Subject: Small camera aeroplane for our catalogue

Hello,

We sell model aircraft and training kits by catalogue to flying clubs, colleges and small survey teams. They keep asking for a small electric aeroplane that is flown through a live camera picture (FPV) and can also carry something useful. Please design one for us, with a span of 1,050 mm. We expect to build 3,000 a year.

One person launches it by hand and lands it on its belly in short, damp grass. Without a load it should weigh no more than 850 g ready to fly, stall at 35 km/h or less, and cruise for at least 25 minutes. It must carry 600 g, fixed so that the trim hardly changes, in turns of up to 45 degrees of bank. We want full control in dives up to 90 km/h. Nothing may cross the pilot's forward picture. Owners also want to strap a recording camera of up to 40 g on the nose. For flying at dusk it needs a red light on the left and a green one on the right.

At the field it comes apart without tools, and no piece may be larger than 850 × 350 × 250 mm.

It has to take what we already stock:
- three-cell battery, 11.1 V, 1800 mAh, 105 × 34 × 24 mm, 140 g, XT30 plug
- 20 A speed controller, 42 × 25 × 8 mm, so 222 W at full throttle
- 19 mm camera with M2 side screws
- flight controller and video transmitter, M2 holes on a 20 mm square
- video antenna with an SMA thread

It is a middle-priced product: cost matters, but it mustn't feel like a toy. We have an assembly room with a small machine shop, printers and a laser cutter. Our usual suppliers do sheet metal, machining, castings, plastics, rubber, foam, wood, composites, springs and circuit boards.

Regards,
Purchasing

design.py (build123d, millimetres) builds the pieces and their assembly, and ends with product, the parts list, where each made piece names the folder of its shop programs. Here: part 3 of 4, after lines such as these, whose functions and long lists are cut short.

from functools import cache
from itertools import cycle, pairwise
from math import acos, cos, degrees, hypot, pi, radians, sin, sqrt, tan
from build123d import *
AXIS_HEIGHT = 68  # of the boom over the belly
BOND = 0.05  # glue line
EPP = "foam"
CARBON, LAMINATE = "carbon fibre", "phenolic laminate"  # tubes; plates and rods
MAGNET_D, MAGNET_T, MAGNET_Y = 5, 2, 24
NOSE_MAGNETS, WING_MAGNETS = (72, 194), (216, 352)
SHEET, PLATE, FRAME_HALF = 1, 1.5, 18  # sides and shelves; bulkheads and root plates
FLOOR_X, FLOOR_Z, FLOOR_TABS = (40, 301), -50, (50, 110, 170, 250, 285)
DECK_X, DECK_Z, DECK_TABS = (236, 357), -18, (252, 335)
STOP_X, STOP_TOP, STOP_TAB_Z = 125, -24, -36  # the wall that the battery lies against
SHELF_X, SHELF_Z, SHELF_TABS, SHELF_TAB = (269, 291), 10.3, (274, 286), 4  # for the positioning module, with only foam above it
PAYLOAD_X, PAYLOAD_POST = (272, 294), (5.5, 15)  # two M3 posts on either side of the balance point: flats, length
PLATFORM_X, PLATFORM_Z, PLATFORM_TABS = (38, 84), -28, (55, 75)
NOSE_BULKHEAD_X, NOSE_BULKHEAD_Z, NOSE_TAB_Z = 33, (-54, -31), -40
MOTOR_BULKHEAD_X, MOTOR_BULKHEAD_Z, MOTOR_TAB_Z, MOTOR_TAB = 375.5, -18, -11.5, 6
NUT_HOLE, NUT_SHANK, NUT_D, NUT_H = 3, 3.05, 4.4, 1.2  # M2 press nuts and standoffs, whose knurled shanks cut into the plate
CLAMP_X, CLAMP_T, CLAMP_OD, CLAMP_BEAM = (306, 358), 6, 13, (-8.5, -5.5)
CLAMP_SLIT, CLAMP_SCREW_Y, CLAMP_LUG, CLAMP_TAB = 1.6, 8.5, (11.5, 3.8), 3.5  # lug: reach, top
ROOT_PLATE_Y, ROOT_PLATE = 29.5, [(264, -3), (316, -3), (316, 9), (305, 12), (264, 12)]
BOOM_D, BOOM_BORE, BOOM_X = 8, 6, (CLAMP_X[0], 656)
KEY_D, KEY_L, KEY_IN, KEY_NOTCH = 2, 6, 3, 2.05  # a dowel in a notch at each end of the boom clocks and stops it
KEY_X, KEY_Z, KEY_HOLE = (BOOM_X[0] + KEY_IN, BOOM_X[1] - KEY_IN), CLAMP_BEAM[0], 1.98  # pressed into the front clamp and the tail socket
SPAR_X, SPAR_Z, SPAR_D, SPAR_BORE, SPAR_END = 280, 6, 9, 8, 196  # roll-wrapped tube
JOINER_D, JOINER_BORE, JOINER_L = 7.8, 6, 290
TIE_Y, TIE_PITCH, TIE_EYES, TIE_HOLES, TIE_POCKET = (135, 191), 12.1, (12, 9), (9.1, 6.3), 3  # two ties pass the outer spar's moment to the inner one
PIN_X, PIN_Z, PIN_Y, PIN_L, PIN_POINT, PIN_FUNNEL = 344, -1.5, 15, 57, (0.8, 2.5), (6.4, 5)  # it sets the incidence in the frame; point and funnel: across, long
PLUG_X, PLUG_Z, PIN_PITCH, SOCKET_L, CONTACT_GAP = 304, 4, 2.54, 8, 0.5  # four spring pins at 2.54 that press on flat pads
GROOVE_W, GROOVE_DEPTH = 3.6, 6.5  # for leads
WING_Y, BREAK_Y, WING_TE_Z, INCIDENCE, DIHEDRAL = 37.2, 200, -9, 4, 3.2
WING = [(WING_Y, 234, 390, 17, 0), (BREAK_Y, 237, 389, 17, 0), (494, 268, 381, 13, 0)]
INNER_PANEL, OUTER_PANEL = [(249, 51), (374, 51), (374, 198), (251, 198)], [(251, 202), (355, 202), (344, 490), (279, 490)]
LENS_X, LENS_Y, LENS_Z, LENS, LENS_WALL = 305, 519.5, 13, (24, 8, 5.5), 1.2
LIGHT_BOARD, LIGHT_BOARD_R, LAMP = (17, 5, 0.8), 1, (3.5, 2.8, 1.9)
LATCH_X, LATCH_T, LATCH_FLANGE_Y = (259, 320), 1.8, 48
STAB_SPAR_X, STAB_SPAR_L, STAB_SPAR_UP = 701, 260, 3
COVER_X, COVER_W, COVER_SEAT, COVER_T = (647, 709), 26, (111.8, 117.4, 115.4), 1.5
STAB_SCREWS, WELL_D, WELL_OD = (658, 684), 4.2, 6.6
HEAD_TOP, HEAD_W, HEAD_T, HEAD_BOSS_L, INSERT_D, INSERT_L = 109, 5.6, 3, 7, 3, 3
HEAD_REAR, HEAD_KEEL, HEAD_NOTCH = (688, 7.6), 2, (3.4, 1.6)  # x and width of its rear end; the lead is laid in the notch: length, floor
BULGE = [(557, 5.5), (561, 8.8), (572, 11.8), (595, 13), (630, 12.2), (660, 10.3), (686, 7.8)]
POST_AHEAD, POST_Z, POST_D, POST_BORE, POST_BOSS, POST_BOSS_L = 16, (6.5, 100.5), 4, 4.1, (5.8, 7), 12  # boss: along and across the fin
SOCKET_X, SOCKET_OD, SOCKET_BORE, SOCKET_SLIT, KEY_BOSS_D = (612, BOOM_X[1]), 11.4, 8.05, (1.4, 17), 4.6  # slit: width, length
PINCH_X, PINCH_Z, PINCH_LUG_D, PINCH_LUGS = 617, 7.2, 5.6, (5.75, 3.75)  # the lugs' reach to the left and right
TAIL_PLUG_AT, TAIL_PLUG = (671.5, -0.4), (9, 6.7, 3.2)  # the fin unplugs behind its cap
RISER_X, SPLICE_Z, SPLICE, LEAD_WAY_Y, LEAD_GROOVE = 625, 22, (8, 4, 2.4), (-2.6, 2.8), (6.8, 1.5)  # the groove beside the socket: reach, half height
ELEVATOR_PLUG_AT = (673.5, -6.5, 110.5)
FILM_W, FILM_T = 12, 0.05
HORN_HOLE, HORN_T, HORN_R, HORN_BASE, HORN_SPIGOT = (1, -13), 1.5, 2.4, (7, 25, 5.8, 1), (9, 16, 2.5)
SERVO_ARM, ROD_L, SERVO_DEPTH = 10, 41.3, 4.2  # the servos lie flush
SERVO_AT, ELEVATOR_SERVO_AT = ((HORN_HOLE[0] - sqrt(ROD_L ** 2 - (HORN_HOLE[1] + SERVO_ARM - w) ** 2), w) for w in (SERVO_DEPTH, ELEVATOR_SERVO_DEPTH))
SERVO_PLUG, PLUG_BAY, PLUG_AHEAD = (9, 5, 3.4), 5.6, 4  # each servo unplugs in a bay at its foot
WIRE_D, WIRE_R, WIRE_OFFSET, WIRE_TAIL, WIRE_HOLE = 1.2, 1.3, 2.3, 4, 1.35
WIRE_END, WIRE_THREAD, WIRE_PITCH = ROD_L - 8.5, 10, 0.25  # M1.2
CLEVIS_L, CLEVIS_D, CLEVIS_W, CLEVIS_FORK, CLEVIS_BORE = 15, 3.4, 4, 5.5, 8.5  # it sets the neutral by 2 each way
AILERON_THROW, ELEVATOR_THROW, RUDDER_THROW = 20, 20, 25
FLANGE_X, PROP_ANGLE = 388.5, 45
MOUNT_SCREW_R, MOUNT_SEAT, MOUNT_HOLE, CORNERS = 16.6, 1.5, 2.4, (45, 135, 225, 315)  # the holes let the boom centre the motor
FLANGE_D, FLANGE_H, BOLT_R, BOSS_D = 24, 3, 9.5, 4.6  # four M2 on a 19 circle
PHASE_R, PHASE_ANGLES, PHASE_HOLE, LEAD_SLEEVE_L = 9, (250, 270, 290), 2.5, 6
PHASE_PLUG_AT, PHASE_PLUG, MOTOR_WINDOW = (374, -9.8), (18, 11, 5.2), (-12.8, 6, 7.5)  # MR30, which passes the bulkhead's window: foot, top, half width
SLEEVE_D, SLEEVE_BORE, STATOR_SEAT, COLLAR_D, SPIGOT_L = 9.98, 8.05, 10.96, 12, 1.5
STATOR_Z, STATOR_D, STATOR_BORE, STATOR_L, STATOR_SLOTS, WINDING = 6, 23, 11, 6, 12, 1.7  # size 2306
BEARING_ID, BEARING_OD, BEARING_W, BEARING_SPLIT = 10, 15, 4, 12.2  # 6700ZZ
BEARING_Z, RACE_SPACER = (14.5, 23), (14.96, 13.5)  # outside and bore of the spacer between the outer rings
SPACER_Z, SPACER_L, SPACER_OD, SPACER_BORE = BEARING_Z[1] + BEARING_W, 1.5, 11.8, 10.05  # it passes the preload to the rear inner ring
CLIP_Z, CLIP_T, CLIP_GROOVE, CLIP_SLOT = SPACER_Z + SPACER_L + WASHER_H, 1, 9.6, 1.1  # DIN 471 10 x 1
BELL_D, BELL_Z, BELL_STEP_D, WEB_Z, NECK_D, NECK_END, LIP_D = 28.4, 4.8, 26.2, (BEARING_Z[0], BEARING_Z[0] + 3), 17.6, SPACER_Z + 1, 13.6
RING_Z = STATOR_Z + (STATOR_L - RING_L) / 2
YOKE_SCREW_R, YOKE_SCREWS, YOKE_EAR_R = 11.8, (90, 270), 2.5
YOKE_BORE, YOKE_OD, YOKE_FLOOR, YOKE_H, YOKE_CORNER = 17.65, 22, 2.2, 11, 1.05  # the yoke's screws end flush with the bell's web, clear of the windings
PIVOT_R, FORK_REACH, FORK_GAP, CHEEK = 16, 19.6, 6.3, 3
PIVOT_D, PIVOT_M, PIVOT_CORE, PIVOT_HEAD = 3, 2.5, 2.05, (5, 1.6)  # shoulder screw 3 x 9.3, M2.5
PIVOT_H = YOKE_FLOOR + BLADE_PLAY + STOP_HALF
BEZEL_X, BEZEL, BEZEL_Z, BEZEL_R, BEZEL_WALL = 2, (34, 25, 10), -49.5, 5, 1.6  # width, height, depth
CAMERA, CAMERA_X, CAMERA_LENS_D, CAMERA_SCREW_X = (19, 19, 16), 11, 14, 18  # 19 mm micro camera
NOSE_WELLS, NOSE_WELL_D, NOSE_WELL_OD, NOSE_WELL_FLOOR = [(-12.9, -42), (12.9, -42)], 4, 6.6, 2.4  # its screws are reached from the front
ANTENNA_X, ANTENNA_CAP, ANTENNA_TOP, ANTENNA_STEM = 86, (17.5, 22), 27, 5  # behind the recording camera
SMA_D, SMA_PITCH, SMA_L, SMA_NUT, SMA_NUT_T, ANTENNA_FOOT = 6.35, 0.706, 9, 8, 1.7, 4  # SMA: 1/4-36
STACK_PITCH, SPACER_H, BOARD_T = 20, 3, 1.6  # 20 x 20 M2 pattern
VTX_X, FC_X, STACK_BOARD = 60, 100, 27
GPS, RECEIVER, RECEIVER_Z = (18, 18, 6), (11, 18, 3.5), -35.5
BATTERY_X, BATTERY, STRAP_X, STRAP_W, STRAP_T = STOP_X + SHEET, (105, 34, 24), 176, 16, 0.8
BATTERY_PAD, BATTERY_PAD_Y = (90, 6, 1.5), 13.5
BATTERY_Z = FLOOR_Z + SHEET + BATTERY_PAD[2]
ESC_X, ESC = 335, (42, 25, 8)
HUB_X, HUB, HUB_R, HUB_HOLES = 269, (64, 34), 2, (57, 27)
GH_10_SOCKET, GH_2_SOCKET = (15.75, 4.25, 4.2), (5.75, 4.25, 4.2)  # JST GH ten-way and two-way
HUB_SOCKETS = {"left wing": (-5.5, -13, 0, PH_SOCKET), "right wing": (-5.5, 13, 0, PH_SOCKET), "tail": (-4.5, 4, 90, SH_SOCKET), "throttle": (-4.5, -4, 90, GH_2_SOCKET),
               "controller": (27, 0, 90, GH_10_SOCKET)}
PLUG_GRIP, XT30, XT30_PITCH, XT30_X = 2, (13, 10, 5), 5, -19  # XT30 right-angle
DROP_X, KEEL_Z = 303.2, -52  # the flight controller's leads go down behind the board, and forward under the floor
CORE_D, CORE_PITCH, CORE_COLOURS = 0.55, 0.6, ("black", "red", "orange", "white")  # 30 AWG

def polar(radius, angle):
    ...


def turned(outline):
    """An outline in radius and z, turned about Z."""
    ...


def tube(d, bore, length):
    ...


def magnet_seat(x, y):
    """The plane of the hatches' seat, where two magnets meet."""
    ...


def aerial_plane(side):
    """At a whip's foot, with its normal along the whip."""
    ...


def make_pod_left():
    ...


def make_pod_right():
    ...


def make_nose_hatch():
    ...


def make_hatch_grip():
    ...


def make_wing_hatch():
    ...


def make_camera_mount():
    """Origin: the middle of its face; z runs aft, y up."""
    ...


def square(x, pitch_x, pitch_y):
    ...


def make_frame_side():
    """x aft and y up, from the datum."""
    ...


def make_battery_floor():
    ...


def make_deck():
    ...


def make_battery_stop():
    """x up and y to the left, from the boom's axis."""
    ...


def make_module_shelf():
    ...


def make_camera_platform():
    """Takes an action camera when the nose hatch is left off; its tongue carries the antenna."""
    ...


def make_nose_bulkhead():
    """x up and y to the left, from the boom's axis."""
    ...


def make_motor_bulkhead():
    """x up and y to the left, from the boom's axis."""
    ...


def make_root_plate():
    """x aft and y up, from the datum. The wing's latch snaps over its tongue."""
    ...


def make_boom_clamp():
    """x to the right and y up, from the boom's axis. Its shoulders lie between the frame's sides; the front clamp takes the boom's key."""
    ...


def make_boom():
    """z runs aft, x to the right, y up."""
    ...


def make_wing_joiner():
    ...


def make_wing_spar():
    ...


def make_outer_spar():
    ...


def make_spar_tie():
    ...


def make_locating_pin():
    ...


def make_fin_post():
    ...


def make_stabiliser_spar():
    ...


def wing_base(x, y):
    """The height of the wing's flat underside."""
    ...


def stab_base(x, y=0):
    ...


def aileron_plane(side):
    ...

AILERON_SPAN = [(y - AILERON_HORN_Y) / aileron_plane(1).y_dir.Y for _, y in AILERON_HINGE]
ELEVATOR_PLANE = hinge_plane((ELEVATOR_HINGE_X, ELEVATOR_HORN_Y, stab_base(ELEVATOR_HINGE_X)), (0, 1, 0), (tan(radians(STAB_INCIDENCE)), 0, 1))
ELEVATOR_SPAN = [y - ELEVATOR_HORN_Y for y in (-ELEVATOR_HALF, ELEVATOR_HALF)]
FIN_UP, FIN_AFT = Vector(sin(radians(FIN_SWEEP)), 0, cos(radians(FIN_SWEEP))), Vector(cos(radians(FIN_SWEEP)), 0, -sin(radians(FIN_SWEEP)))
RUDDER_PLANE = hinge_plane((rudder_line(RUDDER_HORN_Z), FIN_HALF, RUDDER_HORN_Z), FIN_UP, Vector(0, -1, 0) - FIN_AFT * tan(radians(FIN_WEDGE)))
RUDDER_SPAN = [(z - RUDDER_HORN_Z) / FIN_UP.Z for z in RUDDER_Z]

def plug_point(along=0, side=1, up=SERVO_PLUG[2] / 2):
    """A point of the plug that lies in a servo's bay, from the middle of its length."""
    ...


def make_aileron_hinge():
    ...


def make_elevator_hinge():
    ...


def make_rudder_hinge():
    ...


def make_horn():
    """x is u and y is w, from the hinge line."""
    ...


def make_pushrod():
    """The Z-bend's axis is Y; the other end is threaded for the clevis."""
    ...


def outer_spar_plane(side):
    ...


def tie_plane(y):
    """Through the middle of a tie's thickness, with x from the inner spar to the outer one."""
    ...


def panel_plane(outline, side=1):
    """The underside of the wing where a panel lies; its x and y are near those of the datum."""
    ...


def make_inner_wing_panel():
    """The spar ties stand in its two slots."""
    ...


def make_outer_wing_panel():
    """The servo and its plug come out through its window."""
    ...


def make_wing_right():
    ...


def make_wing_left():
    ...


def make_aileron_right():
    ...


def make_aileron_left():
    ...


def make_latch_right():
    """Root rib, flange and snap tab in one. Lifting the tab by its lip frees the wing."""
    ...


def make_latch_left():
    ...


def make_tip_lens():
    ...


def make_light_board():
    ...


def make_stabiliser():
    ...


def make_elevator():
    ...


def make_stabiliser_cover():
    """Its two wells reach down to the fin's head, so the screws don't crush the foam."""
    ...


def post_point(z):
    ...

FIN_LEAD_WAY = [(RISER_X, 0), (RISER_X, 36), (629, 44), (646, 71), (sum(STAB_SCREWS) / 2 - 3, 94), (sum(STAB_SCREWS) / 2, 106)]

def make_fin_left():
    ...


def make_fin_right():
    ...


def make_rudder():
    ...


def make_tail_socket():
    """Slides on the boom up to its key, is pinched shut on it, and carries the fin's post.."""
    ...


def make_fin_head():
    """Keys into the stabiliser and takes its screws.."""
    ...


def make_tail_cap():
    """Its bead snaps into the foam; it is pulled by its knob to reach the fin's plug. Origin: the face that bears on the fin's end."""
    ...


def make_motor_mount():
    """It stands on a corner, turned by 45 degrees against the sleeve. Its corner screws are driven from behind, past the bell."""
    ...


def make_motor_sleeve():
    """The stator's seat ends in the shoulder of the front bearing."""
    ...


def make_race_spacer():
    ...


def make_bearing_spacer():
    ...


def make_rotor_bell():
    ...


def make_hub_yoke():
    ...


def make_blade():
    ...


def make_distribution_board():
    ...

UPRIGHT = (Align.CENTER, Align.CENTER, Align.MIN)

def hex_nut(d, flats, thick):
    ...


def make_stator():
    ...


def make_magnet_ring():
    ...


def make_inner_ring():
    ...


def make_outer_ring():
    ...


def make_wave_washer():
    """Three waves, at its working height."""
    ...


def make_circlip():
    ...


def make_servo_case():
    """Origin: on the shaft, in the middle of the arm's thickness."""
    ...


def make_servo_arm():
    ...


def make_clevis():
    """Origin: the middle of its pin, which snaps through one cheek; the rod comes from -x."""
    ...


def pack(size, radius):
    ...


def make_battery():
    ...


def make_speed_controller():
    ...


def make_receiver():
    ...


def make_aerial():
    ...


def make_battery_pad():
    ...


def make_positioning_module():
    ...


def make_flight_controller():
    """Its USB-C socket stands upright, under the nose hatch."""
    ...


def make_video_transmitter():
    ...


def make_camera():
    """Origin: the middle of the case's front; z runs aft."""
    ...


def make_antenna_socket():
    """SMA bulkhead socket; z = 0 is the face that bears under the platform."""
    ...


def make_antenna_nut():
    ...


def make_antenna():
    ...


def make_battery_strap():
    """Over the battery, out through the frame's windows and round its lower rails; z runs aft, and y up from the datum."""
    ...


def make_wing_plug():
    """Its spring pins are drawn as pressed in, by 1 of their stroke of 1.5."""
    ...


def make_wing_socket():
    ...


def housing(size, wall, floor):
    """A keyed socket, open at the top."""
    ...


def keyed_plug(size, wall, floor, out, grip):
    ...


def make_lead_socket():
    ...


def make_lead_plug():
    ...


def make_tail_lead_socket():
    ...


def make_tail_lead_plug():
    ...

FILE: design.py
def make_controller_socket():
    return housing(GH_10_SOCKET, 0.5, 1.2)


def make_controller_plug():
    return keyed_plug(GH_10_SOCKET, 0.49, 1.2, PLUG_GRIP, GH_10_SOCKET[0] - 2)


def make_throttle_socket():
    return housing(GH_2_SOCKET, 0.5, 1.2)


def make_throttle_plug():
    return keyed_plug(GH_2_SOCKET, 0.49, 1.2, PLUG_GRIP, GH_2_SOCKET[0] - 2)


def make_battery_socket():
    return housing((XT30[1], XT30[2], XT30[0]), 0.6, 7)


def make_battery_plug():
    return keyed_plug((XT30[1], XT30[2], XT30[0]), 0.59, 7, 7, XT30[1])


def make_servo_plug():
    return pack(SERVO_PLUG, 0.5)


def make_phase_plug():
    return pack(PHASE_PLUG, 1.5)


def make_tail_plug():
    return pack(TAIL_PLUG, 0.5)


def make_lead_splice():
    """The cores meet in its middle; it is drawn as one flat sleeve."""
    length, width, thick = SPLICE
    with BuildPart() as sleeve:
        add(pack(SPLICE, 0.8))
        with Locations((0, 0, thick / 2)):
            Box(length, width - 0.4, 2 * CORE_D, mode=Mode.SUBTRACT)
    return sleeve.part


def make_magnet():
    return tube(MAGNET_D, 0, MAGNET_T)


def make_lamp():
    return pack(LAMP, 0.3)


def make_lead_sleeve():
    return tube(PHASE_HOLE - BOND, 2.1, LEAD_SLEEVE_L)


def press_nut(high, plate):
    """It stands on z = 0, with its shank in the plate."""
    return turned([(1, 0.1 - plate), (NUT_SHANK / 2, 0.1 - plate), (NUT_SHANK / 2, 0), (NUT_D / 2, 0), (NUT_D / 2, high), (1, high)])


def make_board_standoff():
    return press_nut(SPACER_H, SHEET)


def make_payload_post():
    return hex_nut(3, *PAYLOAD_POST)


def make_key():
    """ISO 2338."""
    with BuildPart() as dowel:
        Cylinder(KEY_D / 2, KEY_L, align=UPRIGHT)
        chamfer(dowel.edges().filter_by(GeomType.CIRCLE), 0.2)
    return dowel.part


def make_insert():
    return turned([(1, 0), (1, -INSERT_L), (INSERT_D / 2, -INSERT_L), (INSERT_D / 2, 0)])


def make_nut():
    return press_nut(NUT_H, PLATE)


def make_payload_screw():
    """ISO 7380 M3 x 6."""
    with BuildPart() as screw:
        add(turned([(0, -6), (1.15, -6), (1.5, -5.65), (1.5, 0), (2.85, 0), (2.85, 0.25), (2.3, 1), (1.3, 1.65), (0, 1.65)]))
        with BuildSketch(Plane.XY.offset(1.65)):
            RegularPolygon(1, 6, major_radius=False)
        extrude(amount=-1.1, mode=Mode.SUBTRACT)
    return screw.part


def make_cap_screw(length):
    with BuildPart() as screw:
        add(turned([(0, -length), (0.75, -length), (1, 0.25 - length), (1, 0), (1.9, 0), (1.9, 1.8), (1.75, 2), (0, 2)]))
        with BuildSketch(Plane.XY.offset(2)):
            RegularPolygon(0.75, 6, major_radius=False)
        extrude(amount=-1.1, mode=Mode.SUBTRACT)
    return screw.part


def make_pivot_screw():
    shoulder, length, core, (head, high) = CHEEK + FORK_GAP, 2 * CHEEK + FORK_GAP, PIVOT_M / 2, PIVOT_HEAD
    with BuildPart() as screw:
        add(turned([(0, -length), (core - 0.3, -length), (core, 0.3 - length), (core, -shoulder), (PIVOT_D / 2, -shoulder), (PIVOT_D / 2, 0), (head / 2, 0), (head / 2, high - 0.3),
                    (head / 2 - 0.3, high), (0, high)]))
        with BuildSketch(Plane.XY.offset(high)):
            RegularPolygon(1, 6, major_radius=False)
        extrude(amount=-1.1, mode=Mode.SUBTRACT)
    return screw.part


# ---------------------------------------------------------------- places

DATUM = Location((0, 0, AXIS_HEIGHT))
SIDES = (-1, 1)  # left, right
AHEAD, AFT, LEFT, RIGHT, ABOVE, BELOW = (-1, 0, 0), (1, 0, 0), (0, -1, 0), (0, 1, 0), (0, 0, 1), (0, 0, -1)
FLOOR_TOP, DECK_TOP = FLOOR_Z + SHEET, DECK_Z + SHEET
HUB_TOP = DECK_TOP + SPACER_H + BOARD_T
STACK_SCREWS = [(x, y, FLOOR_TOP) for middle in (VTX_X, FC_X) for x, y in square(middle, STACK_PITCH, STACK_PITCH)] + [(x, y, DECK_TOP) for x, y in square(HUB_X, *HUB_HOLES)]

# name: its plane, its ends along the hinge, the way its servo's shaft points, its throw, the shaft's place
CONTROLS = {"left aileron": (aileron_plane(-1), [-v for v in AILERON_SPAN], -1, AILERON_THROW, SERVO_AT), "right aileron": (aileron_plane(1), AILERON_SPAN, 1, AILERON_THROW, SERVO_AT),
            "elevator": (ELEVATOR_PLANE, ELEVATOR_SPAN, -1, ELEVATOR_THROW, ELEVATOR_SERVO_AT), "rudder": (RUDDER_PLANE, RUDDER_SPAN, 1, RUDDER_THROW, SERVO_AT)}


def at(x, y, z, z_dir=ABOVE, x_dir=None):
    return DATUM * Plane((x, y, z), x_dir=x_dir, z_dir=z_dir).location


def on_axis(x, z=0):
    return at(x, 0, z, AFT, RIGHT)


def on_motor(z, angle=0):
    return on_axis(FLANGE_X + z) * Rot(0, 0, angle)


def on_blade(angle):
    return on_motor(WEB_Z[1] + PIVOT_H, PROP_ANGLE + angle) * Pos(PIVOT_R, 0, 0)


def on_control(name, origin=(0, 0, 0), x_dir=(1, 0, 0), z_dir=(0, 0, 1)):
    return DATUM * CONTROLS[name][0].location * Plane(origin, x_dir=x_dir, z_dir=z_dir).location


def servo_place(name):
    _, _, side, _, (u, w) = CONTROLS[name]
    return on_control(name, (u, -side * WIRE_OFFSET, w), z_dir=(0, side, 0))


def plug_place(name):
    if name == "elevator":
        return at(*ELEVATOR_PLUG_AT, x_dir=RIGHT)
    return on_control(name, plug_point(0, CONTROLS[name][2], SERVO_PLUG[2]))


def rod_place(name):
    _, _, side, _, (u, w) = CONTROLS[name]
    start = Vector(u, -side * WIRE_OFFSET, w - SERVO_ARM)
    run = Vector(HORN_HOLE[0], start.Y, HORN_HOLE[1]) - start
    return on_control(name, start, run, run.cross(Vector(0, side, 0)))


def clevis_place(name):
    return rod_place(name) * Pos(ROD_L, WIRE_OFFSET, 0)


def film_place(name):
    return on_control(name, (0, sum(CONTROLS[name][1]) / 2, -FILM_T))


def socket_place(name):
    x, y, turn, _ = HUB_SOCKETS[name]
    return at(HUB_X + x, y, HUB_TOP, x_dir=AFT) * Rot(0, 0, turn)


def world(place, point=(0, 0, 0)):
    return [round(v, 3) for v in (place * Pos(*point)).position]


def way(place, direction=(0, 0, 1)):
    return [round(v, 5) for v in (place * Pos(*direction)).position - place.position]


def lead(d, finish, *points):
    """A cable through points (x, y, z, direction) from the datum."""
    return {"d": d, "finish": finish, "through": [["airframe", [x, y, z + AXIS_HEIGHT], list(Vector(heading).normalized())] for x, y, z, heading in points]}


def ribbon(cores, beside, *points):
    """Thin cores side by side along one way; beside: how they lie at its start."""
    beside, before, stations = Vector(beside), Vector(points[0][3]).normalized(), []
    for x, y, z, heading in points:
        heading = Vector(heading).normalized()
        beside -= (before + heading) * (beside.dot(heading) / (1 + before.dot(heading)))
        stations.append((Vector(x, y, z), beside * CORE_PITCH, heading))
        before = heading
    return [lead(CORE_D, f"{colour} plastic", *((*(middle + step * (k - (cores - 1) / 2)), heading) for middle, step, heading in stations)) for k, colour in zip(range(cores), cycle(CORE_COLOURS))]


def plug_top(name):
    x, y, _, size = HUB_SOCKETS[name]
    return HUB_X + x, y, HUB_TOP + size[2] + PLUG_GRIP


def wing_leads(side):
    """From the board to the root socket, and from the root plug to servo and tip light."""
    x, y, z = plug_top("left wing" if side < 0 else "right wing")
    out, rising = (0, side, 0), (0, side, tan(radians(DIHEDRAL)))
    servo = aileron_plane(1).from_local_coords(plug_point(-SERVO_PLUG[0] / 2, up=2.2))

    def groove(dx, end):
        return [(PLUG_X + dx, side * span, wing_base(PLUG_X, span) + GROOVE_DEPTH - 2.6, heading) for span, heading in ((54, out), (BREAK_Y - 5, out), (BREAK_Y + 5, rising), (end, rising))]

    return [*ribbon(4, AFT, (x, y, z, ABOVE), (x + 4, y + side * 3, z + 4, (1, side * 0.2, 0)), (SPAR_X + 6, side * 16.5, z + 4, AFT), (PLUG_X - 5, side * 16.3, PLUG_Z, AFT),
                    (PLUG_X, side * 21, PLUG_Z, out), (PLUG_X, side * (WING_Y - CONTACT_GAP - SOCKET_L), PLUG_Z, out)),
            *ribbon(3, ABOVE, (PLUG_X + 1.3, side * (WING_Y + 5.7), PLUG_Z, out), *groove(0.7, servo.Y - 5), (servo.X, side * servo.Y, servo.Z, AFT)),
            *ribbon(2, AFT, (PLUG_X - 1.3, side * (WING_Y + 5.7), PLUG_Z, out), *groove(-0.7, WING[-1][0] - 4), (PLUG_X, side * LENS_Y, LENS_Z + 0.8, out))]


def servo_lead(name):
    """The servo's own short lead, to the plug in its bay."""
    plane, _, side, *_ = CONTROLS[name]
    start = plane.from_local_coords(plug_point(SERVO_PLUG[0] / 2, side))
    return ribbon(3, plane.z_dir, (*start, plane.x_dir), (*(start + (plane.x_dir + plane.y_dir * side) * PLUG_BAY / 2), plane.y_dir * side))


def boom_lead():
    """From the board through the boom to the plug behind the tail cap; it stays in the boom."""
    (x, y, z), (plug_x, plug_y) = plug_top("tail"), TAIL_PLUG_AT
    return ribbon(4, RIGHT, (x, y, z, ABOVE), (x + 6, y, 0.5, AFT), (BOOM_X[0] - 6, 0, 0.5, AFT), (BOOM_X[0] + 6, 0, 0.5, AFT), (BOOM_X[1], 0, 0.5, AFT), (plug_x - TAIL_PLUG[0] / 2, plug_y, 0, AFT))


def fin_leads():
    """From that plug back beside the socket and up to the splice, and from there to each servo's plug."""
    (x, y), side, wall = TAIL_PLUG_AT, LEAD_GROOVE[0] - 0.55, LEAD_WAY_Y[0] + SPLICE[2] / 2
    end, foot, top, notch = x + TAIL_PLUG[0] / 2, SPLICE_Z - SPLICE[0] / 2, SPLICE_Z + SPLICE[0] / 2, (sum(STAB_SCREWS) / 2, HEAD_NOTCH[1] + 0.7)
    rudder = RUDDER_PLANE.from_local_coords(plug_point(-SERVO_PLUG[0] / 2, up=2.2))
    return [*ribbon(4, ABOVE, (end, y, 0, AFT), (end + 1.8, y + 1.8, 0, RIGHT), (end, y + 3.6, 0, AHEAD), (x - 3, y + 3.6, 0, AHEAD), (SOCKET_X[1] + 2, side, 0, AHEAD),
                    (RISER_X + 5, side, 0, AHEAD), (RISER_X + 0.5, side, 4.5, ABOVE), (RISER_X, 2, 11.5, (0, -0.7, 1)), (RISER_X, wall, foot, ABOVE), (RISER_X, wall, SPLICE_Z, ABOVE)),
            *ribbon(3, AFT, (RISER_X - 0.9, wall, SPLICE_Z, ABOVE), (RISER_X - 0.9, wall, top, ABOVE), (*(rudder - (FIN_UP + FIN_AFT) * 3.4), FIN_UP), (*rudder, FIN_AFT)),
            *ribbon(3, AFT, (RISER_X + 0.9, wall, SPLICE_Z, ABOVE), (RISER_X + 0.9, -1.8, FIN_LEAD_WAY[1][1], (0.2, 0, 1)), *((u, -1.8, z, FIN_UP + Vector(0.15, 0, 0)) for u, z in FIN_LEAD_WAY[2:4]),
                    (FIN_LEAD_WAY[4][0] - 0.7, 1, FIN_LEAD_WAY[4][1], (0.6, 0.2, 1)), (*notch, HEAD_TOP - HEAD_BOSS_L + 1, ABOVE), (*notch, HEAD_TOP + 0.5, ABOVE),
                    (notch[0] + 1.5, ELEVATOR_PLUG_AT[1] + SERVO_PLUG[0] / 2, HEAD_TOP + 3.3, LEFT))]


def keel_way(y, end_y):
    """Down behind the board, forward under the floor and up to the flight controller, so that nothing lies over the battery."""
    rise = FC_X + STACK_BOARD / 2 + 5
    return [(DROP_X, y, FLOOR_Z + 1, BELOW), (DROP_X - 3, y, KEEL_Z, AHEAD), (PAYLOAD_X[0] - 10, y, KEEL_Z, AHEAD), (rise + 4, end_y, KEEL_Z, AHEAD), (rise, end_y, FLOOR_TOP + 1.5, ABOVE),
            (FC_X + 13.2, end_y, FLOOR_TOP + 7, AHEAD)]


def controller_lead():
    x, y, z = plug_top("controller")
    return ribbon(10, RIGHT, (x, y, z, ABOVE), ((x + DROP_X) / 2, y, z + (DROP_X - x) / 2, AFT), (DROP_X, y, z, BELOW), (DROP_X, y, DECK_Z - 2, BELOW), *keel_way(-6.8, -3))

def throttle_lead():
    x, y, z = plug_top("throttle")
    return ribbon(2, RIGHT, (x, y, z, ABOVE), (x + 5, y, z + 5, AFT), (DROP_X - 6, y - 1, z + 5, AFT), (DROP_X, y - 1, z - 2, BELOW), (DROP_X + 6, y - 1, DECK_TOP + ESC[2] / 2, AFT),
                  (ESC_X - ESC[0] / 2, y - 1, DECK_TOP + ESC[2] / 2, AFT))


def aerial_lead(side):
    whip = aerial_plane(side)
    return lead(1.1, "black PVC", (STOP_X - RECEIVER[2], side * 6, RECEIVER_Z, AHEAD), (whip.origin.X - 1.5, side * 14, RECEIVER_Z, (0, side, 0)), (*whip.origin, whip.z_dir))


def named(piece, count, first=1):
    return [f"{piece}-{k}" for k in range(first, first + count)]


def put(copies, heading=None, travel=30):
    step = {"put": [copies] if isinstance(copies, str) else copies}
    return {**step, "from": list(heading), "travel": travel} if heading else step


def stack_steps(board, first):
    return [put(named("Board standoff", 4, first), ABOVE), put(board, ABOVE), put(named("Board screw", 4, first), ABOVE)]


def control_steps(name, surface, film):
    """The rod is hooked into the arm on the bench; the clevis is turned until the surface is neutral, and snaps on to the horn."""
    k, outside = list(CONTROLS).index(name) + 1, way(on_control(name), BELOW)
    linkage = [put([f"Servo case-{k}", f"Servo arm-{k}"]), {"put": [f"Pushrod-{k}"], "in_place": "threaded"}, put(f"Clevis-{k}", way(rod_place(name), AFT), 10)]
    return [put(f"Servo plug-{k}", outside), {"group": f"{name} linkage", "steps": linkage}, put(f"@{name} linkage", outside), put(film, outside),
            put(surface, way(on_control(name), AFT) if name == "rudder" else way(on_control(name)), 40), put(f"Horn-{k}", outside)]


def wing_steps(k, hand):
    side = SIDES[k - 1]
    inboard, outboard = (0, -side, 0), (0, side, 0)
    spars = [put(f"Wing spar-{k}"), put(named("Spar tie", 2, 2 * k - 1), outboard, 70), put(f"Outer spar-{k}", outer_spar_plane(side).z_dir, 75)]
    return [{"group": f"{hand} spars", "steps": spars}, put(f"Wing {hand}-1"), put(f"@{hand} spars", BELOW), put(f"Locating pin-{k}", BELOW), put(f"Latch {hand}-1", inboard),
            put(f"Wing plug-{k}", inboard), {"group": f"{hand} light", "steps": [put(f"Light board {hand}-1"), put(f"Lamp {hand}-1", outboard)]}, put(f"@{hand} light", outboard), put(f"Tip lens-{k}", outboard),
            put([f"Inner wing panel-{k}", f"Outer wing panel-{k}"], BELOW), *control_steps(f"{hand} aileron", f"Aileron {hand}-1", f"Aileron hinge-{k}")]


def made(name, material, finish, **more):
    return {name: {"folder": name.lower().replace(" ", "_"), "material": material, "finish": finish, **more}}


def bought(name, sold_as, material, finish, grams, **more):
    return {name: {"bought": sold_as, "material": material, "finish": finish, "grams": grams, **more}}


def thread(d, pitch, start, end, male=False):
    return {"male": male, "d": d, "pitch": pitch, "from": list(start), "to": list(end)}


if __name__ == "__main__":
    pod_left, pod_right, nose_hatch, wing_hatch = make_pod_left(), make_pod_right(), make_nose_hatch(), make_wing_hatch()
    wing_left, wing_right, aileron_left, aileron_right = make_wing_left(), make_wing_right(), make_aileron_left(), make_aileron_right()
    fin_left, fin_right, rudder, stabiliser, elevator = make_fin_left(), make_fin_right(), make_rudder(), make_stabiliser(), make_elevator()
    frame_side, root_plate, clamp, blade, horn, pushrod = make_frame_side(), make_root_plate(), make_boom_clamp(), make_blade(), make_horn(), make_pushrod()
    magnet, standoff, nut, servo_case, servo_arm = make_magnet(), make_board_standoff(), make_nut(), make_servo_case(), make_servo_arm()
    screw = {length: make_cap_screw(length) for length in (5, 6, 8, 10, 14, 16)}
    magnet_seats = [DATUM * magnet_seat(x, side * MAGNET_Y).location for x in NOSE_MAGNETS + WING_MAGNETS for side in SIDES]
    tips = [at(LENS_X, side * LENS_Y, LENS_Z, (0, side, 0), AFT) for side in SIDES]
    battery_inlet = at(HUB_X + XT30_X, 0, HUB_TOP + XT30[2] / 2, AHEAD, LEFT)
    wing_sockets, mount_screws = ("left wing", "right wing"), [polar(MOUNT_SCREW_R, angle + 45) for angle in CORNERS]
    assembly = Compound(children=[
        DATUM * pod_left,  # Pod left-1
        DATUM * pod_right,  # Pod right-1
        DATUM * nose_hatch,  # Nose hatch-1
        DATUM * wing_hatch,  # Wing hatch-1
        DATUM * make_hatch_grip(),  # Hatch grip-1
        *[seat * Pos(0, 0, -MAGNET_T) * magnet for seat in magnet_seats],  # Pod magnet
        *[seat * magnet for seat in magnet_seats],  # Hatch magnet
        *[at(0, y, 0, LEFT, AFT) * frame_side for y in (-FRAME_HALF, FRAME_HALF + SHEET)],  # Frame side
        *[at(0, y, 0, LEFT, AFT) * root_plate for y in (-ROOT_PLATE_Y, ROOT_PLATE_Y + PLATE)],  # Root plate
        at(0, 0, FLOOR_Z, x_dir=AFT) * make_battery_floor(),  # Battery floor-1
        at(0, 0, DECK_Z, x_dir=AFT) * make_deck(),  # Deck-1
        at(STOP_X, 0, 0, AFT, ABOVE) * make_battery_stop(),  # Battery stop-1
        at(0, 0, SHELF_Z, x_dir=AFT) * make_module_shelf(),  # Module shelf-1
        *[at(x, 0, FLOOR_Z, BELOW) * make_payload_post() for x in PAYLOAD_X],  # Payload post
        *[at(x, 0, FLOOR_TOP) * make_payload_screw() for x in PAYLOAD_X],  # Payload screw
        at(0, 0, PLATFORM_Z, x_dir=AFT) * make_camera_platform(),  # Camera platform-1
        at(NOSE_BULKHEAD_X, 0, 0, AFT, ABOVE) * make_nose_bulkhead(),  # Nose bulkhead-1
        at(MOTOR_BULKHEAD_X, 0, 0, AFT, ABOVE) * make_motor_bulkhead(),  # Motor bulkhead-1
        *[on_axis(x) * clamp for x in CLAMP_X],  # Boom clamp
        *[at(x + CLAMP_T / 2, CLAMP_SCREW_Y, CLAMP_LUG[1]) * screw[10] for x in CLAMP_X],  # Clamp screw
        *[at(x, 0, KEY_Z) * make_key() for x in KEY_X],  # Boom key
        on_axis(BOOM_X[0]) * make_boom(),  # Boom-1
        at(SPAR_X, -JOINER_L / 2, SPAR_Z, RIGHT) * make_wing_joiner(),  # Wing joiner-1
        on_axis(BEZEL_X, BEZEL_Z) * make_camera_mount(),  # Camera mount-1
        *[at(NOSE_BULKHEAD_X - NOSE_WELL_FLOOR, y, z, AHEAD) * screw[6] for y, z in NOSE_WELLS],  # Mount screw
        *[at(NOSE_BULKHEAD_X + PLATE, y, z, AFT) * nut for y, z in NOSE_WELLS],  # Mount nut
        on_axis(CAMERA_X, BEZEL_Z) * make_camera(),  # Camera-1
        *[at(CAMERA_SCREW_X, side * (CAMERA[0] / 2 + BEZEL_WALL), BEZEL_Z, (0, side, 0)) * screw[5] for side in SIDES],  # Camera screw
        at(ANTENNA_X, 0, PLATFORM_Z) * make_antenna_socket(),  # Antenna socket-1
        at(ANTENNA_X, 0, PLATFORM_Z + SHEET) * make_antenna_nut(),  # Antenna nut-1
        at(ANTENNA_X, 0, PLATFORM_Z + ANTENNA_FOOT) * make_antenna(),  # Antenna-1
        at(sum(SHELF_X) / 2, 0, SHELF_Z + SHEET, x_dir=AFT) * make_positioning_module(),  # Positioning module-1
        at(VTX_X, 0, FLOOR_TOP + SPACER_H, x_dir=AFT) * make_video_transmitter(),  # Video transmitter-1
        at(FC_X, 0, FLOOR_TOP + SPACER_H, x_dir=AFT) * make_flight_controller(),  # Flight controller-1
        at(STOP_X, 0, RECEIVER_Z, AHEAD, ABOVE) * make_receiver(),  # Receiver-1
        *[DATUM * aerial_plane(side).location * make_aerial() for side in SIDES],  # Aerial
        at(HUB_X, 0, DECK_TOP + SPACER_H, x_dir=AFT) * make_distribution_board(),  # Distribution board-1
        *[at(x, y, z) * standoff for x, y, z in STACK_SCREWS],  # Board standoff
        *[at(x, y, z + SPACER_H + BOARD_T) * screw[5] for x, y, z in STACK_SCREWS],  # Board screw
        *[socket_place(name) * make_lead_socket() for name in wing_sockets],  # Lead socket
        *[socket_place(name) * make_lead_plug() for name in wing_sockets],  # Lead plug
        socket_place("tail") * make_tail_lead_socket(),  # Tail lead socket-1
        socket_place("tail") * make_tail_lead_plug(),  # Tail lead plug-1
        socket_place("controller") * make_controller_socket(),  # Controller socket-1
        socket_place("controller") * make_controller_plug(),  # Controller plug-1
        socket_place("throttle") * make_throttle_socket(),  # Throttle socket-1
        socket_place("throttle") * make_throttle_plug(),  # Throttle plug-1
        battery_inlet * make_battery_socket(),  # Battery socket-1
        battery_inlet * make_battery_plug(),  # Battery plug-1
        *[at(BATTERY_X + BATTERY[0] / 2, side * BATTERY_PAD_Y, FLOOR_TOP, x_dir=AFT) * make_battery_pad() for side in SIDES],  # Battery pad
        at(BATTERY_X + BATTERY[0] / 2, 0, BATTERY_Z, x_dir=AFT) * make_battery(),  # Battery-1
        on_axis(STRAP_X) * make_battery_strap(),  # Battery strap-1
        at(ESC_X, 0, DECK_TOP, x_dir=AFT) * make_speed_controller(),  # Speed controller-1
        on_motor(0, 45) * make_motor_mount(),  # Motor mount-1
        *[at(FLANGE_X + MOUNT_SEAT, y, z, AFT) * screw[16] for y, z in mount_screws],  # Motor screw
        *[at(MOTOR_BULKHEAD_X, y, z, AHEAD) * nut for y, z in mount_screws],  # Motor nut
        *[at(FLANGE_X - SPIGOT_L, *polar(BOLT_R, angle), AHEAD) * screw[5] for angle in CORNERS],  # Flange screw
        at(PHASE_PLUG_AT[0], 0, PHASE_PLUG_AT[1] - PHASE_PLUG[2] / 2, x_dir=AFT) * make_phase_plug(),  # Phase plug-1
        on_motor(0) * make_motor_sleeve(),  # Motor sleeve-1
        *[on_motor(FLANGE_H - LEAD_SLEEVE_L, angle) * Pos(PHASE_R, 0, 0) * make_lead_sleeve() for angle in PHASE_ANGLES],  # Lead sleeve
        on_motor(STATOR_Z) * make_stator(),  # Stator-1
        on_motor(RING_Z) * make_magnet_ring(),  # Magnet ring-1
        *[on_motor(z) * make_inner_ring() for z in BEARING_Z],  # Bearing inner ring
        *[on_motor(z) * make_outer_ring() for z in BEARING_Z],  # Bearing outer ring
        on_motor(BEARING_Z[0] + BEARING_W) * make_race_spacer(),  # Race spacer-1
        on_motor(SPACER_Z) * make_bearing_spacer(),  # Bearing spacer-1
        on_motor(SPACER_Z + SPACER_L) * make_wave_washer(),  # Wave washer-1
        on_motor(CLIP_Z) * make_circlip(),  # Circlip-1
        on_motor(0, PROP_ANGLE) * make_rotor_bell(),  # Rotor bell-1
        on_motor(WEB_Z[1], PROP_ANGLE) * make_hub_yoke(),  # Hub yoke-1
        *[on_motor(WEB_Z[1] + YOKE_H, PROP_ANGLE + angle) * Pos(YOKE_SCREW_R, 0, 0) * screw[14] for angle in YOKE_SCREWS],  # Yoke screw
        *[on_blade(angle) * blade for angle in (0, 180)],  # Blade
        *[on_blade(angle) * Pos(0, FORK_GAP / 2 + CHEEK, 0) * Rot(-90, 0, 0) * make_pivot_screw() for angle in (0, 180)],  # Pivot screw
        DATUM * wing_left,  # Wing left-1
        DATUM * wing_right,  # Wing right-1
        *[DATUM * panel_plane(INNER_PANEL, side).location * make_inner_wing_panel() for side in SIDES],  # Inner wing panel
        *[DATUM * panel_plane(OUTER_PANEL, side).location * make_outer_wing_panel() for side in SIDES],  # Outer wing panel
        DATUM * aileron_left,  # Aileron left-1
        DATUM * aileron_right,  # Aileron right-1
        DATUM * make_latch_left(),  # Latch left-1
        DATUM * make_latch_right(),  # Latch right-1
        *[at(SPAR_X, side * (WING_Y + LATCH_T), SPAR_Z, (0, side, 0)) * make_wing_spar() for side in SIDES],  # Wing spar
        *[DATUM * outer_spar_plane(side).location * make_outer_spar() for side in SIDES],  # Outer spar
        *[DATUM * tie_plane(side * y).offset(-PLATE / 2).location * make_spar_tie() for side in SIDES for y in TIE_Y],  # Spar tie
        *[at(PIN_X, side * PIN_Y, PIN_Z, (0, side, 0)) * make_locating_pin() for side in SIDES],  # Locating pin
        *[at(PLUG_X, side * WING_Y, PLUG_Z, (0, side, 0), AFT) * make_wing_plug() for side in SIDES],  # Wing plug
        *[at(PLUG_X, side * (WING_Y - CONTACT_GAP), PLUG_Z, (0, -side, 0), AFT) * make_wing_socket() for side in SIDES],  # Wing socket
        *[tip * make_tip_lens() for tip in tips],  # Tip lens
        tips[0] * make_light_board(),  # Light board left-1
        tips[1] * make_light_board(),  # Light board right-1
        tips[0] * Pos(0, 0, LIGHT_BOARD[2]) * make_lamp(),  # Lamp left-1
        tips[1] * Pos(0, 0, LIGHT_BOARD[2]) * make_lamp(),  # Lamp right-1
        DATUM * fin_left,  # Fin left-1
        DATUM * fin_right,  # Fin right-1
        DATUM * rudder,  # Rudder-1
        DATUM * make_tail_socket(),  # Tail socket-1
        at(*post_point(POST_Z[0]), FIN_UP) * make_fin_post(),  # Fin post-1
        DATUM * make_fin_head(),  # Fin head-1
        *[at(x, 0, HEAD_TOP) * make_insert() for x in STAB_SCREWS],  # Insert
        at(PINCH_X, -PINCH_LUGS[0], PINCH_Z, LEFT) * make_insert(),  # Insert-3
        at(PINCH_X, PINCH_LUGS[1], PINCH_Z, RIGHT) * screw[10],  # Pinch screw-1
        at(TAIL_PLUG_AT[0], TAIL_PLUG_AT[1] - TAIL_PLUG[2] / 2, 0, RIGHT, AFT) * make_tail_plug(),  # Tail plug-1
        at(RISER_X, LEAD_WAY_Y[0], SPLICE_Z, RIGHT, ABOVE) * make_lead_splice(),  # Lead splice-1
        on_axis(BULGE[-1][0]) * make_tail_cap(),  # Tail cap-1
        DATUM * stabiliser,  # Stabiliser-1
        DATUM * elevator,  # Elevator-1
        at(STAB_SPAR_X, -STAB_SPAR_L / 2, stab_base(STAB_SPAR_X) + STAB_SPAR_UP, RIGHT) * make_stabiliser_spar(),  # Stabiliser spar-1
        DATUM * make_stabiliser_cover(),  # Stabiliser cover-1
        *[at(x, 0, HEAD_TOP + COVER_T) * screw[5] for x in STAB_SCREWS],  # Stabiliser screw
        *[film_place(name) * make_aileron_hinge() for name in ("left aileron", "right aileron")],  # Aileron hinge
        film_place("elevator") * make_elevator_hinge(),  # Elevator hinge-1
        film_place("rudder") * make_rudder_hinge(),  # Rudder hinge-1
        *[servo_place(name) * servo_case for name in CONTROLS],  # Servo case
        *[servo_place(name) * Rot(0, 0, 90 - 90 * CONTROLS[name][2]) * servo_arm for name in CONTROLS],  # Servo arm
        *[plug_place(name) * make_servo_plug() for name in CONTROLS],  # Servo plug
        *[rod_place(name) * pushrod for name in CONTROLS],  # Pushrod
        *[clevis_place(name) * make_clevis() for name in CONTROLS],  # Clevis
        *[on_control(name, z_dir=(0, -1, 0)) * horn for name in CONTROLS],  # Horn
    ])

    white, orange, black, carbon = "#e3edf5 plastic", "#f0441c plastic", "black plastic", "#1d1e21 plastic"
    servo, motor, bearing = "digital micro servo 4.3 g, 5 V, 0.07 N m", "frameless brushless outrunner motor 2306, 1650 KV, 12 slots, 14 poles, bore 11, 11.1 V 20 A", "ball bearing 6700ZZ 10 x 15 x 4"
    surfaces = {"left aileron": ("Aileron left-1", "Aileron hinge-1", "Wing left-1"), "right aileron": ("Aileron right-1", "Aileron hinge-2", "Wing right-1"),
                "elevator": ("Elevator-1", "Elevator hinge-1", "Stabiliser-1"), "rudder": ("Rudder-1", "Rudder hinge-1", "Fin right-1")}
    pockets = ["Wing left-1", "Wing right-1", "Stabiliser-1", "Fin left-1"]
    numbered = list(enumerate(CONTROLS, 1))
    hands = ((1, "left"), (2, "right"))
    cross_members = ["Battery floor-1", "Deck-1", "Battery stop-1", "Module shelf-1", "Camera platform-1", "Nose bulkhead-1", "Motor bulkhead-1", *named("Boom clamp", 2)]
    board_sockets = ["Battery socket-1", "Tail lead socket-1", "Controller socket-1", "Throttle socket-1", *named("Lead socket", 2)]
    board_plugs = [socket.replace("socket", "plug") for socket in board_sockets]
    plug_z, esc_z, stack_z = HUB_TOP + XT30[2] / 2, DECK_TOP + ESC[2] / 2, FLOOR_TOP + 7
    press_nuts = {"Battery floor-1": named("Board standoff", 8), "Deck-1": named("Board standoff", 4, 9), "Nose bulkhead-1": named("Mount nut", 2), "Motor bulkhead-1": named("Motor nut", 4)}
    product = {
        "name": "FPV aeroplane, 1050 mm, with a folding propeller round its tail boom",
        "yearly": 3000,
        "pieces": {
            **{key: entry for name in ("Pod left", "Pod right", "Nose hatch", "Wing hatch", "Wing left", "Wing right", "Aileron left", "Aileron right", "Fin left", "Fin right", "Rudder",
                                       "Stabiliser", "Elevator", "Inner wing panel", "Outer wing panel") for key, entry in made(name, EPP, white).items()},
            **{key: entry for name in ("Frame side", "Root plate", "Battery floor", "Deck", "Battery stop", "Module shelf", "Camera platform", "Nose bulkhead", "Motor bulkhead",
                                       "Spar tie", "Locating pin", "Fin post", "Stabiliser spar") for key, entry in made(name, LAMINATE, carbon).items()},
            **{key: entry for name in ("Boom", "Wing joiner", "Wing spar", "Outer spar") for key, entry in made(name, CARBON, carbon).items()},
            **made("Hatch grip", "ASA", orange), **made("Latch left", "PA6", orange), **made("Latch right", "PA6", orange), **made("Stabiliser cover", "ASA", orange),
            **made("Camera mount", "PA6-GF30", orange), **made("Motor mount", "PA6-GF30", "#6c7278 plastic"), **made("Blade", "PA6-GF30", black), **made("Horn", "PA6", black),
            **made("Tail socket", "PA6-GF30", black), **made("Fin head", "PA6-GF30", black), **made("Tail cap", "PA6", black), **made("Tip lens", "PC", "white plastic"),
            **made("Boom clamp", "aluminium 6061-T6", "aluminium"), **made("Motor sleeve", "aluminium 7075-T6", "black"), **made("Bearing spacer", "aluminium 6061-T6", "black"),
            **made("Race spacer", "aluminium 6061-T6", "aluminium"), **made("Rotor bell", "aluminium 6061-T6", "black"), **made("Hub yoke", "aluminium 6061-T6", "black"),
            **made("Pushrod", "stainless steel 304", "stainless steel"),
            **made("Aileron hinge", "PET", "#e3edf5 plastic", flexible=True), **made("Elevator hinge", "PET", "#e3edf5 plastic", flexible=True), **made("Rudder hinge", "PET", "#e3edf5 plastic", flexible=True),
            **made("Distribution board", "FR4", "green"), **made("Light board left", "FR4", "green"), **made("Light board right", "FR4", "green"),
            # Stator and magnet ring are made to order by a motor maker; laminations, windings and magnets are not drawn apart
            **bought("Stator", motor, "steel", "copper", 15), **bought("Magnet ring", motor, "steel", "steel", 6.5),
            **bought("Bearing inner ring", bearing, "steel", "steel", 0.6), **bought("Bearing outer ring", bearing, "steel", "steel", 0.9),
            **bought("Wave washer", "wave spring washer for bearing 624, 12.6 x 10 x 0.2, 15 N", "spring steel", "blackened spring steel", 0.07, flexible=True),
            **bought("Circlip", "shaft circlip DIN 471 10 x 1, groove 9.6 x 1.1", "spring steel", "blackened spring steel", 0.43, flexible=True),
            **bought("Servo case", servo, "ABS", black, 4), **bought("Servo arm", servo, "acetal (POM)", "white plastic", 0.3),
            **bought("Clevis", "nylon snap clevis for M1.2 rod", "PA6", black, 0.15, flexible=True, threads=[thread(WIRE_D, WIRE_PITCH, (-CLEVIS_L, 0, 0), (CLEVIS_BORE - CLEVIS_L, 0, 0))]),
            **bought("Battery", "lithium polymer battery pack, 3 cells, 11.1 V 1800 mAh 20 C", "plastic", "#27406e plastic", 140),
            **bought("Battery strap", "hook-and-loop strap 16 x 200", "fabric", "black fabric", 2),
            **bought("Battery pad", "self-adhesive hook-and-loop tape 6 x 90", "fabric", "black fabric", 0.3),  # the loop half, on the pack, is drawn with it
            **bought("Speed controller", "brushless speed controller 20 A, 2 to 3 cells, with brake and low-voltage cut-off", "plastic", "#b3261e plastic", 19),
            **bought("Flight controller", "fixed-wing flight controller 20 x 20, 5 V, gyroscope, accelerometer, barometer, 7 outputs, upright USB-C", "FR4", "#22304a plastic", 8),
            **bought("Video transmitter", "video transmitter 5.8 GHz 20 x 20, 7 to 26 V 3 W, with heat sink", "aluminium", "dark grey paint", 11),
            **bought("Receiver", "diversity radio receiver 2.4 GHz, 5 V, two U.FL sockets", "FR4", black, 1.5),
            **bought("Aerial", "sleeve dipole aerial 2.4 GHz, 2.4 x 48, with U.FL lead", "plastic", black, 0.5),
            **bought("Positioning module", "GNSS module 18 x 18 with patch aerial, 5 V", "FR4", "#c9b48f plastic", 4.9),
            **bought("Camera", "FPV micro camera 19 x 19, 5 V 1 W", "ABS", black, 9,
                     threads=[thread(2, 0.4, (side * CAMERA[0] / 2, 0, CAMERA_SCREW_X - CAMERA_X), (side * (CAMERA[0] / 2 - 4), 0, CAMERA_SCREW_X - CAMERA_X)) for side in SIDES]),
            **bought("Antenna socket", "SMA bulkhead socket with coaxial pigtail", "brass", "gold", 3, threads=[thread(SMA_D, SMA_PITCH, (0, 0, 0), (0, 0, SMA_L), True)]),
            **bought("Antenna nut", "SMA panel nut 1/4-36", "brass", "gold", 0.35, threads=[thread(SMA_D, SMA_PITCH, (0, 0, 0), (0, 0, SMA_NUT_T))]),
            **bought("Antenna", "video antenna 5.8 GHz, circular, SMA", "ABS", black, 8, threads=[thread(SMA_D, SMA_PITCH, (0, 0, 0), (0, 0, SMA_L - ANTENNA_FOOT))]),
            **bought("Battery socket", "XT30 right-angle board socket, 30 A peak", "PA6", "yellow plastic", 1.3), **bought("Battery plug", "XT30 lead plug, 30 A peak", "PA6", "yellow plastic", 1.2),
            **bought("Lead socket", "JST PH board socket, 4-way, 2 A", "PA6", "white plastic", 0.3), **bought("Lead plug", "JST PH lead plug, 4-way, 2 A", "PA6", "white plastic", 0.3),
            **bought("Wing plug", "spring-pin connector, 4 pins at 2.54, 3 A", "PA6", black, 0.3), **bought("Wing socket", "target connector, 4 flat pads at 2.54, 3 A", "PA6", black, 0.35),
            **bought("Controller socket", "JST GH board socket, 10-way, 1 A", "PA6", "white plastic", 0.3), **bought("Controller plug", "JST GH lead plug, 10-way, 1 A", "PA6", "white plastic", 0.2),
            **bought("Throttle socket", "JST GH board socket, 2-way, 1 A", "PA6", "white plastic", 0.1), **bought("Throttle plug", "JST GH lead plug, 2-way, 1 A", "PA6", "white plastic", 0.1),
            **bought("Tail lead socket", "JST SH board socket, 4-way, 1 A", "PA6", "white plastic", 0.1), **bought("Tail lead plug", "JST SH lead plug, 4-way, 1 A", "PA6", "white plastic", 0.1),
            # The two halves of each of these three are drawn as one
            **bought("Servo plug", "wire-to-wire connector 1.25 mm, 3-way, mated", "PA6", "white plastic", 0.2),
            **bought("Tail plug", "wire-to-wire connector 1.25 mm, 4-way, mated", "PA6", "white plastic", 0.3),
            **bought("Phase plug", "MR30 motor connector, 3 poles, 30 A peak, mated", "PA6", "yellow plastic", 2.4),
            **bought("Lead splice", "heat-shrink solder splice", "plastic", black, 0.1),
            **bought("Lead sleeve", "polyimide insulating sleeve 2.45 x 2.1 x 6", "plastic", "#b5651d plastic", 0.01),
            # Their series resistors, 150 ohm for red and 100 ohm for green, are not drawn
            **bought("Lamp left", "LED red, PLCC-2 3.5 x 2.8, 20 mA", "plastic", "#d0201a plastic", 0.03), **bought("Lamp right", "LED green, PLCC-2 3.5 x 2.8, 20 mA", "plastic", "#1f9d4d plastic", 0.03),
            **bought("Board standoff", "knurled press-in standoff M2 x 3 for 1 mm laminate", "brass", "brass", 0.33, threads=[thread(2, 0.4, (0, 0, SPACER_H), (0, 0, 0.1 - SHEET))]),
            **{key: entry for name in ("Mount nut", "Motor nut") for key, entry in bought(name, "knurled press-in nut M2 for 1.5 mm laminate", "steel", "zinc steel", 0.16,
                                                                                          threads=[thread(2, 0.4, (0, 0, NUT_H), (0, 0, 0.1 - PLATE))]).items()},
            **bought("Payload post", "hexagon spacer M3 x 15, 5.5 across flats, tapped through", "aluminium", "black", 0.8, threads=[thread(3, 0.5, (0, 0, 0), (0, 0, PAYLOAD_POST[1]))]),
            **bought("Pivot screw", "shoulder screw 3 x 9.3, M2.5 x 3, with locking patch", "steel", "blackened steel", 0.85,
                     threads=[thread(PIVOT_M, 0.45, (0, 0, -CHEEK - FORK_GAP), (0, 0, -2 * CHEEK - FORK_GAP), True)]),
            "Pod magnet": {"bought": "MAGNET 5x2"}, "Hatch magnet": {"bought": "MAGNET 5x2"}, "Insert": {"bought": "INSERT M2x3"},
            "Boom key": {"bought": f"ISO2338 {KEY_D}x{KEY_L}"}, "Payload screw": {"bought": "ISO7380 M3x6"},
            # The screws carry a nylon locking patch, which their standard's name doesn't say
            **{name: {"bought": f"ISO4762 M2x{length}", "finish": "blackened steel"}
               for name, length in (("Camera screw", 5), ("Flange screw", 5), ("Stabiliser screw", 5), ("Board screw", 5), ("Mount screw", 6), ("Clamp screw", 10), ("Pinch screw", 10),
                                    ("Yoke screw", 14), ("Motor screw", 16))},
        },
        "bodies": {
            "airframe": ["Pod left-1"],
            "rotor": ["Rotor bell-1", "Magnet ring-1", "Hub yoke-1", "Race spacer-1", *named("Bearing outer ring", 2), *named("Yoke screw", 2), *named("Pivot screw", 2)],
            **{f"blade {k}": [f"Blade-{k}"] for k in (1, 2)},
            **{name: [surfaces[name][0], f"Horn-{k}"] for k, name in numbered},
            **{f"{name} servo arm": [f"Servo arm-{k}"] for k, name in numbered},
            **{f"{name} pushrod": [f"Pushrod-{k}", f"Clevis-{k}"] for k, name in numbered},
        },
        "joins": [
            *([member, side, "glue"] for member in cross_members for side in named("Frame side", 2)),
            *([copy, plate, "press"] for plate, nuts in press_nuts.items() for copy in nuts),
            ["Boom key-1", "Boom clamp-1", "press"], ["Boom key-2", "Tail socket-1", "press"],
            *([collar, "Boom-1", "clamp"] for collar in (*named("Boom clamp", 2), "Tail socket-1")),
            ["Pod left-1", "Pod right-1", "glue"], ["Hatch grip-1", "Wing hatch-1", "glue"],
            *([f"Pod magnet-{k}", "Pod left-1" if k % 2 else "Pod right-1", "glue"] for k in range(1, 9)),
            *([f"Hatch magnet-{k}", "Nose hatch-1" if k < 5 else "Wing hatch-1", "glue"] for k in range(1, 9)),
            *([f"Hatch magnet-{k}", f"Pod magnet-{k}", "magnet"] for k in range(1, 9)),
            *([copy, "Motor sleeve-1", "glue"] for copy in ("Stator-1", *named("Lead sleeve", 3))),
            *([ring, "Motor sleeve-1", "glue"] for ring in named("Bearing inner ring", 2)),  # retaining compound, which sets under the washer's load
            *([copy, "Rotor bell-1", "glue"] for copy in ("Magnet ring-1", *named("Bearing outer ring", 2))),
            *([socket, "Distribution board-1", "solder"] for socket in board_sockets),
            *(join for k, hand in hands for join in (
                [f"Pod {hand}-1", f"Frame side-{k}", "glue"], [f"Root plate-{k}", f"Pod {hand}-1", "glue"], [f"Wing socket-{k}", f"Root plate-{k}", "glue"],
                ["Wing joiner-1", f"Frame side-{k}", "glue"], ["Wing joiner-1", f"Root plate-{k}", "glue"], [f"Latch {hand}-1", f"Root plate-{k}", "snap"], [f"Wing plug-{k}", f"Latch {hand}-1", "glue"],
                [f"Lamp {hand}-1", f"Light board {hand}-1", "solder"],
                [f"Aerial-{k}", f"Pod {hand}-1", "glue"], [f"Battery pad-{k}", "Battery floor-1", "glue"],
                *([tie, spar, "glue"] for tie in named("Spar tie", 2, 2 * k - 1) for spar in (f"Wing spar-{k}", f"Outer spar-{k}")),
                *([copy, f"Wing {hand}-1", "glue"] for copy in (f"Latch {hand}-1", f"Wing spar-{k}", f"Outer spar-{k}", f"Locating pin-{k}", f"Tip lens-{k}", f"Light board {hand}-1",
                                                                 f"Inner wing panel-{k}", f"Outer wing panel-{k}")))),
            ["Fin left-1", "Fin right-1", "glue"], *([copy, f"Fin {hand}-1", "glue"] for copy in ("Tail socket-1", "Fin head-1") for _, hand in hands),
            *(["Tail cap-1", f"Fin {hand}-1", "snap"] for _, hand in hands), ["Lead splice-1", "Fin left-1", "glue"],
            ["Fin post-1", "Tail socket-1", "glue"], ["Fin post-1", "Fin head-1", "glue"], ["Stabiliser spar-1", "Stabiliser-1", "glue"], ["Stabiliser cover-1", "Stabiliser-1", "glue"],
            *(join for k, name in numbered for join in ([f"Servo case-{k}", pockets[k - 1], "glue"], [f"Horn-{k}", surfaces[name][0], "glue"],
                                                        [surfaces[name][1], surfaces[name][2], "glue"], [surfaces[name][1], surfaces[name][0], "glue"])),
            # These lie on double-sided tape and peel off
            ["Positioning module-1", "Module shelf-1", "glue"], ["Receiver-1", "Battery stop-1", "glue"], ["Speed controller-1", "Deck-1", "glue"],
            *([f"Servo plug-{k}", pockets[k - 1], "glue"] for k, _ in numbered),
            # The strap is laid round the frame before the pod is closed, and shuts on itself by hooks and loops
            *(["Battery strap-1", copy, "tie"] for copy in ("Battery-1", *named("Frame side", 2))),
            # The plugs go in and out by hand, and their sprung contacts hold them
            *([plug, socket, "press"] for plug, socket in zip(board_plugs, board_sockets)),
            # The inserts are knurled, and melted in with a hot tip
            *([insert, "Fin head-1", "press"] for insert in named("Insert", 2)), ["Insert-3", "Tail socket-1", "press"],
        ],
        "joints": [
            {"name": "propeller", "type": "hinge", "on": "airframe", "moves": "rotor", "at": world(on_motor((sum(BEARING_Z) + BEARING_W) / 2)), "axis": AHEAD},
            # Spinning holds the blades open; with the motor braked, the air folds them
            *({"name": f"blade {k} fold", "type": "hinge", "on": "rotor", "moves": f"blade {k}", "at": world(on_blade(angle)), "axis": way(on_blade(angle), LEFT), "range": [0, 90], "holds_by": "load"}
              for k, angle in ((1, 0), (2, 180))),
            *(joint for k, name in numbered for axis in [way(on_control(name), RIGHT)] for joint in (
                {"name": name, "type": "hinge", "on": "airframe", "moves": name, "at": world(on_control(name)), "axis": axis, "range": [-CONTROLS[name][3], CONTROLS[name][3]], "flexes": surfaces[name][1]},
                {"name": f"{name} servo", "type": "hinge", "on": "airframe", "moves": f"{name} servo arm", "at": world(servo_place(name)), "axis": axis},
                {"name": f"{name} pushrod", "type": "hinge", "on": f"{name} servo arm", "moves": f"{name} pushrod", "at": world(rod_place(name)), "axis": axis})),
        ],
        "stops": [{"joint": f"blade {k} fold", "at": angle, "between": [f"Blade-{k}", "Hub yoke-1"]} for k in (1, 2) for angle in (0, 90)],
        "loops": [{"between": [f"{name} pushrod", name], "at": world(clevis_place(name)), "axis": way(on_control(name), RIGHT)} for name in CONTROLS],

        "drives": [
            {"joint": "propeller", "by": ["Stator-1", "Magnet ring-1"], "rated": 0.11, "peak": 0.115, "speed": 18300 * 6, "brake": False},
            # At the surface, after a linkage of 1 to 1.3; neutral and throws are set in the flight controller
            *({"joint": name, "by": [f"Servo case-{k}", f"Servo arm-{k}"], "rated": 0.04, "peak": 0.085, "speed": 460, "brake": False} for k, name in numbered),
        ],
        # The load is screwed to the two posts from below, at the balance point
        "tools": [{"on": "Payload post-1", "at": [sum(PAYLOAD_X) / 2, 0, FLOOR_Z - PAYLOAD_POST[1] + AXIS_HEIGHT], "payload_kg": 0.6}],
        "balances": True,  # it flies
